Hand-over note: seven-branch candelabrum

I visited a wholesaler of religious goods. They want a free-standing seven-branch candelabrum on a stepped base, for homes and small prayer rooms. They will take 600 a year, in three batches of 200. It is a middle-priced gift: it must feel solid, but it isn't a collector's piece.

**Look.** Gold, like old worked metal, with plant ornament and a few signs of the tribes. Seven candles stand in one straight row, their holders level within 2 mm.

**Candles.** Standard 7/8 inch (22.2 mm) tapers, up to 300 mm long and 80 g each. Their axes must be at least 50 mm apart. Users push them in with up to 30 N and twist the stubs out cold. Nothing may bend under that push, and melted wax must not leak through.

**Size.** It should be 480 to 620 mm tall without candles, so that it shows across a room and still fits the usual cupboard. It may be up to 420 mm wide. Many will stand on a ledge 150 mm deep, so nothing may reach beyond that.

**Mass.** No more than 2.5 kg. People carry it one-handed, by the middle.

**Safety.** With all seven of the largest candles in, it must not tip in any direction on a 10 degree slope. That is the wholesaler's own acceptance test.

**Surroundings.** Indoors and dry, on a level, heatproof surface. It gets wiped and has wax picked off it.

**Our means.** We are an ornamental metalware maker with sand, gravity-die and lost-wax casting, spinning and presswork, tube bending, brazing and welding, turning and milling, polishing, plating and lacquering. Merchants supply bar, sheet, tube and standard fasteners.

---

## What the candles ask for

Three demands pull against each other. Seven candles at 50 mm or more need a wide row, the height puts their weight far up, and the ledge limits the depth of the feet. The piece will therefore tip forwards or backwards first.

There are two load cases. One is the 10 degree slope with seven 80 g candles. The other is 30 N pressed straight down on an outermost candle.

I set the pitch at 55.5 mm. The outer candles then stand 166.5 mm from the middle, and cups 35 mm across leave 20.5 mm between rims. The overall width is 6 x 55.5 + 35 = 368 mm.

## Light metal under a gold finish

Brass is the obvious choice for a gold look. In these shapes it would weigh over 6 kg, against a limit of 2.5 kg. I use aluminium with a gold-tinted stoving lacquer over buffed metal. My aim is 1.9 kg; the pieces as drawn come to an estimated 2.31 kg, mostly because the base needs weight.

## One flat tree, a base and seven cups

The arms could be bent and brazed to a stem. That is six joints on each piece, 3,600 a year, all to be kept in line, with the ornament still to add. Casting the stem and six arms as one flat body fixes their positions in the pattern and gives the ornament with the metal.

Casting the base with the body would spoil that flat mould, since the base is 132 mm deep and the body only 17 mm. It is a separate casting.

Sockets cast into the arms would mean seven cores, or seven tapered bores to machine in one large, awkward piece. Separate turned cups give round, smooth sockets, and the body needs only a faced and tapped tip for each.

## Arms that carry the push

Each arm is a band 22 mm wide and 9 mm thick, in A356. A 3 mm border stands 1 mm above the field on both faces, and bark grain cuts 0.5 mm deeper, so the middle is 6 mm thick at worst. The section modulus in the plane of the arms is then about 600 mm³.

With 30 N on an outer cup, the lever to the edge of the stem is about 151 mm. The stress is 30 x 151 / 600 = 7.6 MPa, far below the 80 MPa or so at which as-cast A356 yields.

The stem is 30 mm wide and 9 mm thick, and 33 x 14 mm in its lowest panel, where the M8 stud goes in. That leaves 2.5 mm of metal between thread and grain, front and back.

## Ornament that comes out of sand

At 600 a year, pressure dies won't pay. The body is sand-cast lying flat and parted on the mid-plane of the arms, so its sides have 5 degrees of draft each way and nothing undercuts. The tribal signs stand 1 mm above the field, level with the borders, with sides sloped at 20 degrees. The grain is deep enough to cast and to outlast buffing. Both faces of the body carry the ornament.

The foot, the stepped collar and the seven plates under the capitals are all 17 mm thick, and nothing else is thicker. The casting lies level on them for machining. Tips and foot carry 3 mm of stock and are faced in one set-up, which sets the height of all seven cups. The holes are then drilled, tapped and reamed in a jig.

## A base heavy enough to stand

The base has three tiers, 260 x 132 mm at the floor and 94 mm high. I estimate the bare centre of mass at 256 mm above the table. Seven 80 g candles 300 mm long raise it to about 339 mm. The tipping angle is the arctangent of 66 / 339, or 11.0 degrees.

The push on an end cup sets the width. With a lowest tier of 202 mm, the axes of the end cups would lie 65.5 mm outside the feet, and about 33 N straight down on one would lift the far side, or less off centre. That is too close to the 30 N push, when other candles may be alight. At 260 mm the axes lie 36.5 mm outside, and lifting the far side takes 22.7 x 130 / 36.5 = 81 N. The user should still steady the stem.

I looked at four other bases:

- **150 mm deep:** over 12 degrees, but it fills the ledge to its edge. At 132 mm there are 9 mm to spare front and back.
- **Ballast:** 0.18 kg at the floor gives over 11.5 degrees, but it is another piece and uses up the mass limit.
- **A 4 mm shell:** it loses about 0.24 kg low down, and the angle drops to about 10.2 degrees, hardly over the limit.
- **Feet out under the end cups:** the lowest tier would be 333 mm wide and some 0.17 kg heavier, which again uses up the mass limit.

So the shell is an even 5.5 mm. It is A356, sand-cast open at the bottom, with a core for the hollow. The sloping tiers give the draft. Arches 5.5 mm high leave four corner feet, which are milled flat.

## Joining body to base

One M8 stud, 18 mm into the body, passes through the top step. A flat washer, a spring lock washer and a nut pull the foot down from inside the hollow. The step is 7.5 mm thick there, spot-faced to 6 mm under the washer.

The 30 N push gives 30 x 166.5 = 5.0 N·m at this joint. Over half the 42 mm foot that needs a clamp force of about 240 N, a small part of what an M8 nut gives.

A single stud would leave only friction to stop the arms swinging round. Two 4 x 12 mm dowels, 15 mm either side of it, are pressed into the foot and enter 4.2 mm holes in the base. Their play allows about 0.4 degrees, or 1.1 mm at an outer cup.

## Cups that grip and don't leak

The cups are turned from 6061-T6 bar, 4,200 a year. The socket narrows from 23 to 22.2 mm and is 25 mm deep, so a 22.2 mm candle wedges close to the floor.

An M6 x 20 stud holds each cup. The holes in cup and tip are both tapped 14 mm deep. Less 3 mm of tap lead at each end, that leaves 22 mm of full thread for a 20 mm stud, so the neck seats before the stud binds. The hole in the cup is blind, and wax stays in. Locking compound is to keep a cup from coming undone when a stub is twisted out; the torque has yet to be measured.

## Bought parts and assembly

Studs, dowels, washers and nuts are standard sizes. The order is:

1. Press the dowels into the foot and lock the stem stud into the body.
2. Lower the body onto the base.
3. Fit washer, lock washer and nut from below.
4. Run in the seven cup studs.
5. Screw on the cups and check the rims with a straightedge, and their height from the table.

## Checked against the brief

- **Candle spacing:** met, 55.5 mm for the 50 mm asked.
- **Height, width, depth:** met, 551, 368 and 132 mm against 480 to 620, 420 and 150 mm.
- **Mass:** 2.31 kg by estimate, only 0.19 kg under the limit. First castings are to be weighed.
- **10 degree slope:** 11.0 degrees by calculation forwards and backwards, with more sideways, if the arms stand upright. A cast top step about 0.4 mm out of true across the 17 mm foot would use up the margin. The step must be milled parallel to the feet; the stock for that isn't in the model yet. The margin is thin, so it is to be tested. Candles much over 80 g use it up.
- **30 N push:** met for strength, 7.6 MPa in the outer arm, and for standing, as it takes 81 N on an end cup to lift the far side.
- **Rims level within 2 mm:** to be tested, once the step is milled. Tilt of 0.25 mm across the 42 mm foot already makes 2 mm between the end cups.
- **Wax:** met, every socket has a closed floor, 1.5 mm at its thinnest.
- **Carrying by the middle:** met for the joint, as the base, 0.93 kg, hangs from the M8 stud with about 9 N, far below the clamp force. The bare piece balances just under the stem's band; the grip there is to be tried.
- **Look:** met, with gold lacquer, a sprig of five leaves and six tribal signs on each face of the stem.
- **Candle fit and twisting out:** to be tested in lacquered cups.
- **Wiping and picking off wax:** to be tested on the lacquer.
- **Middle price:** not costed, which must be done before release. The base's core adds to it.

Some weak spots stay open. A fall will probably bend the stem; unless the wholesaler agrees to that, it must be thicker. The thick places in the body may hold small shrinkage voids, so their feeding must be worked out, and the corners where collars meet the field are sharp for a casting and need fillets. First castings should be cut open there. The backs of the upper base tiers are plain, which the wholesaler is also still to be asked about.

design.py (build123d, millimetres) builds the pieces and their assembly, and ends with product, the parts list, where each made piece names the folder of its shop programs. Its other words: joins: how the copies of a body hold; order: each copy with the way it comes from, and how far; carries: the load of its use; yearly: how many are made in a year; spec: the ratings, loads, sizes and flows of such a product.

FILE: design.py
"""Seven-branch candelabrum: a cast body on a cast stepped base, with seven turned cups."""
from itertools import accumulate
from math import atan, degrees, hypot, pi, radians, sin, tan
from random import Random

from build123d import *


# Base
TIERS = [(260, 132, 35, 12), (142, 96, 30, 8), (100, 68, 29, 7)]  # width, depth, height, lean of each side
*FLOORS, BASE_H = accumulate((tier[2] for tier in TIERS), initial=0)
WALL, INSIDE_R = 5.5, 3  # an even shell, heavy enough to stand on an 11 degree slope with candles in
HIP_R, ROOT_R = 1, 2  # corners of the tiers, and where they meet the step below
FOOT_L, ARCH_H = 31, 5.5  # corner feet and the arches between them
BAR_X, BAR_L, BAR_H = 108, 47, 3  # a bar runs from BAR_X out to the slope of the lowest tier
RIPPLE_PITCH, RIPPLE_W, RIPPLE_SWAY = 3, 2.3, 0.7  # wavy grooves on the fronts of the upper tiers; their backs are plain
RIPPLE_DEPTHS = (0.6, 0.7)  # by turns
PAD_L, PAD_W, PAD_T = 46, 24, 7.5  # under the top step
SEAT_D, SEAT_T, STUD_HOLE = 18, 6, 9  # spot face for the washer, and clearance for M8
SEAT_Z = BASE_H - SEAT_T

# Body. It is drawn lying on its back: y is the height over the underside of its foot, z points to the front
PITCH = 55.5
TIPS = [k * PITCH for k in range(-3, 4)]
BODY_H = 413
DRAFT, STOCK = 5, 3  # the casting has stock on its tips and its foot
ARM_W, ARM_T = 22, 9
STEM_W, HEAD_W = 30, 28
SHAFT_W, SHAFT_T = 33, 14  # the panel with the sprig
BORDER, SUNK = 3, 1  # raised edge, and depth of the field inside it
FIELD = ARM_T / 2 - SUNK
ROOT_ANGLE, CROTCH_R = 32, 2
# Inner, middle and outer arm: height at the stem's axis, x and radius of the first bend, slope after it, knee radius, armpit radius
ARMS = [(304, 31, 50, 20, 21, 22), (254.5, 40, 80, 14, 32, 36), (202.5, 53, 160, 15, 47, 40)]
FOOT_W, FOOT_T, FOOT_H = 42, 17, 12.5
STEP_Y, BAND_Y, COLLAR_Y, PLATE_Y = 106, 163, 354, 382
ARM_TOP = PLATE_Y + 3
COLLAR_W, COLLAR_T, COLLAR_H, EDGE_R = 28, 13, 4.5, 1
PLATE_W, PLATE_T, PLATE_H = 27, FOOT_T, 4.5  # foot, step and plates are equally thick: the casting lies level on them
CENTRE_EXTRA = 8  # the middle branch's collar and plate are this much wider
LOW_COLLARS = [(2 * PITCH, 327.5), (3 * PITCH, 307)]
STEM_COLLARS = [  # y, width, thickness, height
    (-STOCK, FOOT_W, FOOT_T, FOOT_H + STOCK),
    (STEP_Y, 42, FOOT_T, 5),
    (STEP_Y + 4, 41, 15, 7),
    (BAND_Y, 37, 14, 14),
]
CAPITAL = [(385.5, 25, 15.5), (389, 18.5, 13), (393, 14.5, 11.5), (400, 13, 11)]  # y, width, thickness; the neck has a wall of 2 round the tapped hole
KNOB = [(399, 15, 12.5), (400.5, 20, 15), (BODY_H + STOCK, 14, 12)]
CENTRE_SWELL = 1.25  # the middle capital against the others
FACET = 15  # lean of the sides of capitals and knobs
FLUTES, FLUTE_W, FLUTE_DEPTH = 5, 1.7, 0.5
BOSS_D, BOSS_H = 10, 3.5
ARM_BOSSES = [(14, 46, 75), (14, 41, 81, 119, 162), (14, 52, 103, 151, 200, 247)]  # along each arm from its top
STEM_BOSSES = [PLATE_Y - 11, 140]
GRAIN_PITCH, GRAIN_L, GRAIN_W, GRAIN_DEPTH, GRAIN_SWAY = 2.2, 22, 1.8, 0.5, 0.4  # bark, deep enough to cast in sand and outlast buffing
RELIEF_H, RELIEF_DRAFT, ROOTED = 1, 20, 0.6  # relief starts ROOTED under the field, below the grain
EMBLEMS = {  # height on the stem: outline of a worn figure
    332: [(-7, 0), (-4, 0), (-4, 5), (-2, 5), (-2, 0), (2, 0), (2, 5), (4, 5), (4, 0), (7, 0), (7, 18), (5, 20), (3, 18), (3, 11), (0, 13), (-3, 11), (-3, 18), (-5, 20), (-7, 18)],  # gate
    299: [(-4, 0), (4, 0), (2, 4), (2, 11), (6, 14), (7, 18), (3, 23), (-2, 22), (-4, 19), (-7, 19), (-7, 13), (-1, 12)],  # tree
    269: [(-5, 1), (-3, 1), (-1, 9), (3, 9), (4, 0), (6, 0), (6, 9), (4, 14), (8, 15), (8, 17), (3, 18), (0, 22), (-5, 24), (-8, 21), (-3, 18), (-4, 15), (-8, 14), (-7, 12), (-3, 12)],  # hind
    245: [(-5, 0), (4, 1), (7, 7), (7, 20), (4, 18), (4, 7), (1, 7), (1, 13), (-1, 17), (-3, 14), (-2, 7), (-5, 7), (-4, 14), (-7, 17), (-9, 13), (-7, 11)],  # ship
    212: [(-7, 0), (-4, 0), (-3, 7), (1, 7), (2, 0), (5, 0), (5, 7), (8, 11), (5, 15), (-3, 14), (-3, 19), (2, 22), (1, 25), (-7, 22), (-9, 13), (-7, 9)],  # ox
    187: [(-6, 1), (-3, 1), (-2, 6), (2, 5), (2, 0), (5, 0), (7, 9), (3, 13), (-2, 15), (-4, 18), (-10, 20), (-9, 14), (-6, 10)],  # wolf
}
LEAVES = [(48, 43, 10, 2), (47, 25, 7, 29), (47, 25, 7, -29), (28, 23, 7, 32), (28, 23, 7, -32)]  # y of the root, length, width, lean
STALK = [(-2, 10), (2.5, 10), (1.5, 21), (2, 30), (1.2, 52), (-1.2, 52), (-1.8, 30), (-1, 23)]
VEIN_W, VEIN_DEPTH = 1.6, 0.5

# Cup
CUP_H, RIM_D, RIM_H = 44, 35, 4.5
NECK_D = 16
CUP_SIDE = [(22.5, 10, 3), (33, 14.5, 8), (30.5, 30, 40)]  # neck, belly and waist: diameter and height of the corner, radius that rounds it
SHOULDER_D = 32.5
SOCKET_D, FLOOR_D, SOCKET_DEPTH = 23, 22.2, 25  # tapers to a 7/8 inch candle, which wedges just over the floor
MOUTH, BREAK = 1.2, 0.3  # chamfers

# Threads: major diameter, pitch, tap drill, tapped depth (its last 3 pitches are the tap's lead), drilled depth
CUP_THREAD = (6, 1, 5, 14, 16)
STEM_THREAD = (8, 1.25, 6.8, 24, 27)
CUP_STUD_L, STEM_STUD_L, STEM_STUD_IN = 20, 40, 18
DRILL_POINT = 118
DOWELS = (-15, 15)  # two pins beside the stud keep the arms square to the base
DOWEL_D, DOWEL_L, DOWEL_IN = 4, 12, 7  # ISO 2338, pressed into the foot
DOWEL_DRILL, DOWEL_REAM, DOWEL_DEPTH, DOWEL_HOLE = 3.8, 3.98, 9, 4.2  # its seat in the foot, and its hole in the base
WASHER_D, WASHER_BORE, WASHER_T = 16, 8.4, 1.6  # ISO 7089 M8
LOCK_D, LOCK_BORE, LOCK_T = 14.8, 8.1, 2  # DIN 127 B M8
NUT_AF, NUT_H = 13, 6.8  # ISO 4032 M8

OVERCUT = 1.25  # the flanks of a groove run on past the surface
UP = (Align.CENTER, Align.CENTER, Align.MIN)
STANDING = (Align.CENTER, Align.MIN)


def groove(keel, width, depth, out=Vector(0, 0, 1), across=None):
    """A V-groove whose bottom runs through the points of keel; it opens toward out."""
    flanks = [(out * depth + a * width / 2, out * depth - a * width / 2) for a in across or [Vector(1, 0, 0)] * len(keel)]
    return Solid.make_loft([Wire.make_polygon([p, p + a * OVERCUT, p + b * OVERCUT]) for p, (a, b) in zip(keel, flanks)])


def blind_hole(d, drill, length, depth):
    """From the origin down: drilled to depth, then tapped or reamed to d over length."""
    point = drill / 2 / tan(radians(DRILL_POINT / 2))
    with BuildPart() as hole:
        with BuildSketch(Plane.XZ):
            Polygon((0, 0), (0, -depth - point), (drill / 2, -depth), (drill / 2, -length), (d / 2, -length), (d / 2, 0), align=None)
        revolve(axis=Axis.Z)
    return hole.part


def tapped_hole(d, pitch, drill, length, depth):
    return blind_hole(d, drill, length, depth)


def tier(z, width, depth, height, lean, radius):
    """One step of the base, with rounded hips."""
    with BuildPart() as block:
        with BuildSketch(Plane.XY.offset(z)):
            Rectangle(width, depth)
        extrude(amount=height, taper=degrees(atan(lean / height)))
        fillet(block.edges() - block.edges().filter_by(Plane.XY), radius)
    return block.part


def ripples(z, width, depth, height, lean):
    """Wavy grooves down the front of a tier; they fan out with its sides and run out above its root."""
    count, dice, phase, cuts = int((width - 2 * lean) / RIPPLE_PITCH) - 1, Random(width), 0, []
    for k in range(count):
        phase += dice.uniform(-0.6, 0.9)
        keel, deep = [], RIPPLE_DEPTHS[k % 2]
        for i, sink in enumerate((-0.2, 0.9, 1, 1, 1, 1, 1, 1, 1)):
            t = 0.06 + i / 8
            x = ((k + 0.5) / count - 0.5) * (width - 2 * lean * t - 2 * RIPPLE_PITCH) + RIPPLE_SWAY * sin(3 * pi * t + phase)
            keel.append(Vector(x, -depth / 2 + lean * t + sink * deep, z + height * t))
        cuts.append(groove(keel, RIPPLE_W, deep, out=Vector(0, -1, 0)))
    return cuts


def base_outside():
    """Three tiers: a bar on each ledge of the lowest, ripples on the fronts of the others."""
    width, _, height, lean = TIERS[0]
    with BuildPart() as steps:
        add([tier(z, *sizes, HIP_R) for z, sizes in zip(FLOORS, TIERS)])
        with BuildSketch(Plane.XY.offset(height)):
            with PolarLocations(BAR_X, 2):
                Rectangle(width / 2 - lean - BAR_X, BAR_L, align=(Align.MIN, Align.CENTER))
        extrude(amount=BAR_H, taper=degrees(atan(lean / height)))
        fillet(steps.edges().filter_by(lambda e: e.is_interior and abs(e.center().X) < BAR_X + 1), ROOT_R)
    return steps.part.cut(Compound([cut for k in (1, 2) for cut in ripples(FLOORS[k], *TIERS[k])]))


def base_hollow():
    """The room under the tiers, and the arches that leave four corner feet."""
    with BuildPart() as hollow:
        for z, (width, depth, height, lean) in zip(FLOORS, TIERS):
            inset = 2 * WALL * (hypot(height, lean) - lean) / height
            add(tier(z - WALL, width - inset, depth - inset, height, lean, INSIDE_R + 1))
        fillet(hollow.edges().filter_by(Plane.XY).filter_by(lambda e: e.center().Z > 0), INSIDE_R)
        for plane, span in zip((Plane.XZ, Plane.YZ), TIERS[0]):
            with BuildSketch(plane):
                Trapezoid(span - 2 * FOOT_L, ARCH_H, 45, align=STANDING)
            extrude(amount=TIERS[0][0], both=True)
        with BuildSketch(Plane.XY.offset(BASE_H - PAD_T)):
            SlotOverall(PAD_L, PAD_W)
        extrude(amount=PAD_T - WALL, taper=-60, mode=Mode.SUBTRACT)
    return hollow.part


def make_base():
    with BuildPart() as base:
        add(base_outside())
        add(base_hollow(), mode=Mode.SUBTRACT)
        Cylinder(SEAT_D / 2, SEAT_Z, align=UP, mode=Mode.SUBTRACT)
        Hole(STUD_HOLE / 2)
        with Locations(*[(x, 0) for x in DOWELS]):
            Hole(DOWEL_HOLE / 2)
    return base.part


def arm_path(k, swept=False):
    """Centre line of arm k (0 is the inner one), from its top down to the stem's axis; swept, it turns down the stem round the armpit."""
    root, bend_x, bend_r, slope, knee_r, armpit_r = ARMS[k]
    x, bend_y = (k + 1) * PITCH, root + bend_x * tan(radians(ROOT_ANGLE))
    knee_y = bend_y + (x - bend_x) * tan(radians(slope))
    points, radii = [(x, ARM_TOP), (x, knee_y), (bend_x, bend_y), (0, root)], [knee_r, bend_r]
    if swept:
        down_x = (STEM_W - ARM_W) / 2
        points[-1:] = [(down_x, root + down_x * tan(radians(ROOT_ANGLE))), (down_x, root - armpit_r)]
        radii.append(armpit_r + ARM_W / 2)
    with BuildLine() as path:
        FilletPolyline(*points, radius=radii)
    return path.wire()


def tree(paths, inset=0):
    """Outline of the stem and the six arms, or of the field inside their borders; the tops run on past the plates."""
    arm, stem, head = (width / 2 - inset for width in (ARM_W, STEM_W, HEAD_W))
    with BuildSketch() as outline:
        for path in paths:
            make_face(path.offset_2d(arm).edges())
        Polygon((0, STEP_Y + 2 + inset), (stem, STEP_Y + 2 + inset), (stem, COLLAR_Y + 1), (head, COLLAR_Y + COLLAR_H - 1),
                (head, ARM_TOP), (0, ARM_TOP), align=None)
        split(bisect_by=Plane.YZ)
        for root, *_, armpit_r in ARMS:
            meet = root + stem * tan(radians(ROOT_ANGLE))
            for y, radius in ((meet - arm, armpit_r), (meet + arm, CROTCH_R)):
                fillet(outline.vertices().sort_by_distance((stem, y, 0))[0], radius + inset)
        mirror(about=Plane.YZ)
    return outline.sketch


def slab(outline, z, height, angle):
    """The outline extruded from z, with draft on its sides."""
    with BuildPart() as block:
        extrude(Pos(0, 0, z) * outline, height)
        draft(block.faces() - block.faces().filter_by(Plane.XY), Plane.XY.offset(z), angle)
    return block.part


def bark(path, width, level, dice, clear=0):
    """Short wavy grooves along path, over a field of that width; they end where they come within clear of the stem's axis."""
    lanes, cuts = int((width - 1) / GRAIN_PITCH), []
    stations = [(k / 200, path @ (k / 200), (path % (k / 200)).cross(Vector(0, 0, 1))) for k in range(201)]
    for lane in range(lanes):
        aside = (lane - (lanes - 1) / 2) * GRAIN_PITCH
        last = max(t for t, point, way in stations if abs((point + way * aside).X) >= clear)
        strokes = round(last * path.length / GRAIN_L)
        breaks = [0, *(last * (k + lane % 2 / 2 - dice.uniform(0.1, 0.4)) / strokes for k in range(1, strokes)), last]
        for start, end in zip(breaks, breaks[1:]):
            keel, across = [], []
            for i, sink in enumerate((-0.2, 0.7, 1, 1, 1, 0.7, -0.2)):
                t = start + (end - start) * (i + 0.1) / 6.2
                sway = GRAIN_SWAY * sin(t * path.length / 2.5 + 0.8 * lane)
                across.append((path % t).cross(Vector(0, 0, 1)))
                keel.append(path @ t + across[-1] * (aside + sway) + Vector(0, 0, level - sink * GRAIN_DEPTH))
            cuts.append(groove(keel, GRAIN_W, GRAIN_DEPTH, across=across))
    return cuts


def collar(width, thickness, height):
    """Front half of a collar or plate."""
    with BuildPart() as block:
        with BuildSketch():
            Rectangle(width, height, align=STANDING)
        extrude(amount=thickness / 2, taper=DRAFT)
        fillet(block.edges().filter_by(lambda e: e.center().Z > 0.1), EDGE_R)
    return block.part


def finial(swell):
    """Front half of a fluted capital with its faceted knob."""
    with BuildPart() as head:
        for y, width, thickness in CAPITAL:
            with BuildSketch(Plane.XZ.offset(-y)):
                Trapezoid(width * swell, thickness / 2, 90 - FACET, align=STANDING)
        loft()
        for k in range(FLUTES):
            keel = [Vector((k - FLUTES // 2) * w * swell / (FLUTES + 2), y, t / 2 - FLUTE_DEPTH) for y, w, t in CAPITAL]
            add(groove([keel[0] * 1.2 - keel[1] * 0.2, *keel[1:-1], keel[-1] + Vector(0, 1, 0)], FLUTE_W, FLUTE_DEPTH), mode=Mode.SUBTRACT)
        for y, width, thickness in KNOB:
            with BuildSketch(Plane.XZ.offset(-y)):
                Trapezoid(width * (1 + swell) / 2, thickness / 2, 90 - FACET, align=STANDING)
        loft(ruled=True)
        split(bisect_by=Plane((0, BODY_H + STOCK - 0.1, 0), z_dir=(0, -1, -tan(radians(DRAFT)))))
    return head.part


def leaf(length, width):
    with BuildPart() as blade:
        with BuildSketch(Plane.XY.offset(-ROOTED)):
            with BuildLine():
                for side in (1, -1):
                    ThreePointArc((0, 0), (side * width / 2, length / 2), (0, length))
            make_face()
        extrude(amount=ROOTED + RELIEF_H, taper=RELIEF_DRAFT)
        vein = [Vector(0, length * t, RELIEF_H - VEIN_DEPTH * sink) for t, sink in ((0.2, -0.1), (0.5, 1), (0.85, -0.1))]
        add(groove(vein, VEIN_W, VEIN_DEPTH), mode=Mode.SUBTRACT)
    return blade.part


def ornaments(paths):
    """All that stands out of the front: collars, plates, capitals, bosses, emblems and the sprig."""
    collars = [(0, *row) for row in STEM_COLLARS]
    collars += [(side * x, y, COLLAR_W, COLLAR_T, COLLAR_H) for x, y in LOW_COLLARS for side in (1, -1)]
    for x in TIPS:
        extra = 0 if x else CENTRE_EXTRA
        collars += [(x, COLLAR_Y, COLLAR_W + extra, COLLAR_T, COLLAR_H), (x, PLATE_Y, PLATE_W + extra, PLATE_T, PLATE_H)]
    bosses = [(0, y) for y in STEM_BOSSES]
    for path, distances in zip(paths, ARM_BOSSES):
        bosses += [arm @ (s / arm.length) for arm in (path, path.mirror(Plane.YZ)) for s in distances]
    dome_r = (BOSS_D**2 / 4 + BOSS_H**2) / (2 * BOSS_H)
    with BuildPart() as relief:
        add([Pos(x, y) * collar(*sizes) for x, y, *sizes in collars])
        add([Pos(x, 0) * finial(1 if x else CENTRE_SWELL) for x in TIPS])
        with Locations((0, 0, FIELD + BOSS_H - dome_r)), Locations(*bosses):
            Sphere(dome_r, arc_size1=0, align=None)
        with BuildSketch(Plane.XY.offset(FIELD - ROOTED)):
            for y, points in EMBLEMS.items():
                with Locations((0, y)):
                    Polygon(*points, align=None)
        extrude(amount=ROOTED + RELIEF_H, taper=RELIEF_DRAFT)
        with BuildSketch(Plane.XY.offset(SHAFT_T / 2 - ROOTED)):
            Polygon(*STALK, align=None)
        extrude(amount=ROOTED + RELIEF_H, taper=RELIEF_DRAFT)
        add([Location((0, y, SHAFT_T / 2), (0, 0, lean)) * Pos(0, 1) * leaf(length, width) for y, length, width, lean in LEAVES])
    return relief.part


def body_casting():
    """The body as it leaves the sand, with stock on its tips and its foot."""
    paths, dice = [arm_path(k) for k in range(len(ARMS))], Random(7)
    with BuildPart() as frame:
        add(slab(tree(paths), 0, ARM_T / 2, DRAFT))
        add(slab(tree(paths, BORDER), ARM_T / 2, -SUNK, -RELIEF_DRAFT), mode=Mode.SUBTRACT)
        split(bisect_by=Plane.XZ.offset(-PLATE_Y - PLATE_H / 2))
        with BuildSketch():
            with Locations((0, FOOT_H / 2)):
                Rectangle(SHAFT_W, STEP_Y - FOOT_H / 4, align=STANDING)
        extrude(amount=SHAFT_T / 2, taper=DRAFT)
    grain = bark(Edge.make_line((0, STEP_Y + 8), (0, PLATE_Y + 1)), HEAD_W - 2 * BORDER, FIELD, dice)
    grain += bark(Edge.make_line((0, FOOT_H - 2), (0, STEP_Y + 2)), SHAFT_W - BORDER, SHAFT_T / 2, dice)
    for path in (arm_path(k, swept=True) for k in range(len(ARMS))):
        for arm in (path, path.mirror(Plane.YZ)):
            grain += bark(arm.trim(2 / arm.length, 1), ARM_W - 2 * BORDER, FIELD, dice, clear=STEM_W / 2 - BORDER)
    relief = ornaments(paths)
    with BuildPart() as casting:
        add([frame.part.cut(Compound(grain)), relief])
        mirror(about=Plane.XY)  # the back repeats the front
    return casting.part


def make_body():
    with BuildPart() as machined:  # what facing, drilling and tapping take off
        with Locations((0, -STOCK), (0, BODY_H + STOCK)):
            Box(len(TIPS) * PITCH, 2 * STOCK, 2 * FOOT_T)
        add([Location((x, BODY_H, 0), (-90, 0, 0)) * tapped_hole(*CUP_THREAD) for x in TIPS])
        add(Rot(90, 0, 0) * tapped_hole(*STEM_THREAD))
        add([Location((x, 0, 0), (90, 0, 0)) * blind_hole(DOWEL_REAM, DOWEL_DRILL, DOWEL_DEPTH - 0.5, DOWEL_DEPTH) for x in DOWELS])
    casting = body_casting()
    with BuildPart() as body:
        add(casting - machined.part)
    return body.part


def cup_side():
    """The outside of a cup from its neck to its rim, as (radius, height)."""
    with BuildLine() as side:
        FilletPolyline((NECK_D / 2 - BREAK, 0), (NECK_D / 2, BREAK), *[(d / 2, z) for d, z, _ in CUP_SIDE], (SHOULDER_D / 2, CUP_H - RIM_H),
                       radius=[0, *(r for *_, r in CUP_SIDE)])
        Polyline((SHOULDER_D / 2, CUP_H - RIM_H), (RIM_D / 2 - BREAK, CUP_H - RIM_H), (RIM_D / 2, CUP_H - RIM_H + BREAK),
                 (RIM_D / 2, CUP_H - BREAK), (RIM_D / 2 - BREAK, CUP_H))
    return side.wire()


def make_cup():
    side = cup_side()
    with BuildPart() as cup:
        with BuildSketch(Plane.XZ):
            with BuildLine():
                add(side)
                Polyline(side @ 1, (SOCKET_D / 2 + MOUTH, CUP_H), (SOCKET_D / 2, CUP_H - MOUTH), (FLOOR_D / 2, CUP_H - SOCKET_DEPTH),
                         (0, CUP_H - SOCKET_DEPTH), (0, 0), side @ 0)
            make_face()
        revolve(axis=Axis.Z)
        add(Rot(180, 0, 0) * tapped_hole(*CUP_THREAD), mode=Mode.SUBTRACT)
    return cup.part


def make_stud(d, length):
    """Threaded rod, from z = 0 down."""
    with BuildPart() as stud:
        Cylinder(d / 2, length, align=(Align.CENTER, Align.CENTER, Align.MAX))
        chamfer(stud.edges().sort_by(Axis.Z)[0], 0.6)
    return stud.part


def make_dowel():
    with BuildPart() as dowel:
        Cylinder(DOWEL_D / 2, DOWEL_L, align=UP)
        chamfer(dowel.edges().filter_by(GeomType.CIRCLE), 0.4)
    return dowel.part


def make_washer():
    with BuildPart() as washer:
        Cylinder(WASHER_D / 2, WASHER_T, align=UP)
        Hole(WASHER_BORE / 2)
    return washer.part


def make_lock_washer():
    with BuildPart() as washer:
        Cylinder(LOCK_D / 2, LOCK_T, align=UP)
        Hole(LOCK_BORE / 2)
        with Locations(Location((LOCK_D / 2, 0, LOCK_T / 2), (30, 0, 0))):
            Box(LOCK_D / 2, 0.5, 4 * LOCK_T, mode=Mode.SUBTRACT)
    return washer.part


def make_nut():
    with BuildPart() as nut:
        with BuildSketch():
            RegularPolygon(NUT_AF / 2, 6, major_radius=False)
        extrude(amount=NUT_H)
        Hole(STEM_THREAD[0] / 2)
    return nut.part


def thread(sizes, mouth, way):
    d, pitch, _, length, _ = sizes
    return {"male": False, "d": d, "pitch": pitch, "from": mouth, "to": tuple(Vector(mouth) + Vector(way) * length)}

if __name__ == "__main__":
    cup, cup_stud, tip_z = make_cup(), make_stud(CUP_THREAD[0], CUP_STUD_L), BASE_H + BODY_H
    assembly = Compound(children=[
        Location((0, 0, 0)) * make_base(),  # Base-1
        Location((0, 0, BASE_H), (90, 0, 0)) * make_body(),  # Body-1
        *[Location((x, 0, tip_z)) * cup for x in TIPS],  # Cup
        *[Location((x, 0, tip_z + CUP_STUD_L / 2)) * cup_stud for x in TIPS],  # Cup stud
        Location((0, 0, BASE_H + STEM_STUD_IN)) * make_stud(STEM_THREAD[0], STEM_STUD_L),  # Stem stud-1
        *[Location((x, 0, BASE_H + DOWEL_IN - DOWEL_L)) * make_dowel() for x in DOWELS],  # Dowel
        Location((0, 0, SEAT_Z - WASHER_T)) * make_washer(),  # Washer-1
        Location((0, 0, SEAT_Z - WASHER_T - LOCK_T)) * make_lock_washer(),  # Lock washer-1
        Location((0, 0, SEAT_Z - WASHER_T - LOCK_T - NUT_H)) * make_nut(),  # Nut-1
    ])

GOLD = "#eb9b1e gold paint"  # gold-tinted stoving lacquer over buffed metal
CUPS, CUP_STUDS = ([f"{name}-{k + 1}" for k in range(len(TIPS))] for name in ("Cup", "Cup stud"))

product = {
    "name": "Seven-branch candelabrum",
    "yearly": 600,
    "pieces": {
        "Base": {"folder": "base", "material": "aluminium A356", "finish": GOLD},
        "Body": {"folder": "body", "material": "aluminium A356", "finish": GOLD,
                 "threads": [thread(STEM_THREAD, (0, 0, 0), (0, 1, 0)), *(thread(CUP_THREAD, (x, BODY_H, 0), (0, -1, 0)) for x in TIPS)]},
        "Cup": {"folder": "cup", "material": "aluminium 6061-T6", "finish": GOLD, "threads": [thread(CUP_THREAD, (0, 0, 0), (0, 0, 1))]},
        "Cup stud": {"bought": f"ROD M{CUP_THREAD[0]}x{CUP_STUD_L}"},
        "Stem stud": {"bought": f"ROD M{STEM_THREAD[0]}x{STEM_STUD_L}"},
        "Dowel": {"bought": f"ISO2338 {DOWEL_D}x{DOWEL_L}"},
        "Washer": {"bought": "ISO7089 M8"},
        "Lock washer": {"bought": "spring lock washer M8, DIN 127 B, 8.1 x 14.8 x 2", "material": "spring steel", "finish": "zinc steel", "grams": 1.6},
        "Nut": {"bought": "ISO4032 M8"},
    },
    "joins": [
        ["Dowel-1", "Body-1", "press"],
        ["Dowel-2", "Body-1", "press"],
        ["Stem stud-1", "Body-1", "glue"],
        *[[stud, other, "glue"] for stud, cup in zip(CUP_STUDS, CUPS) for other in ("Body-1", cup)],
    ],
    "order": [  # studs, nut and cups are screwed in along these straight moves
        {"put": ["Base-1"]},
        {"group": "branches", "steps": [{"put": ["Body-1"]}, {"put": ["Dowel-1", "Dowel-2"], "from": [0, 0, -1], "travel": 10},
                                        {"put": ["Stem stud-1"], "from": [0, 0, -1], "travel": 25}]},
        {"put": ["@branches"], "from": [0, 0, 1], "travel": 30},
        *[{"put": [name], "from": [0, 0, -1], "travel": BASE_H} for name in ("Washer-1", "Lock washer-1", "Nut-1")],
        {"put": CUP_STUDS, "from": [0, 0, 1], "travel": 15},
        {"put": CUPS, "from": [0, 0, 1], "travel": 15},
    ],
    "carries": [{"on": CUPS, "newtons": 5.5}],  # seven candles of 80 g
    "spec": {
        "size": [6 * PITCH + RIM_D, TIERS[0][1], BASE_H + BODY_H + CUP_H],
        "grams": 1900,
        "loads": [{"on": CUPS[-1], "newtons": 30, "way": [0, 0, -1]}],  # a candle is pressed into an outer cup
    },
}
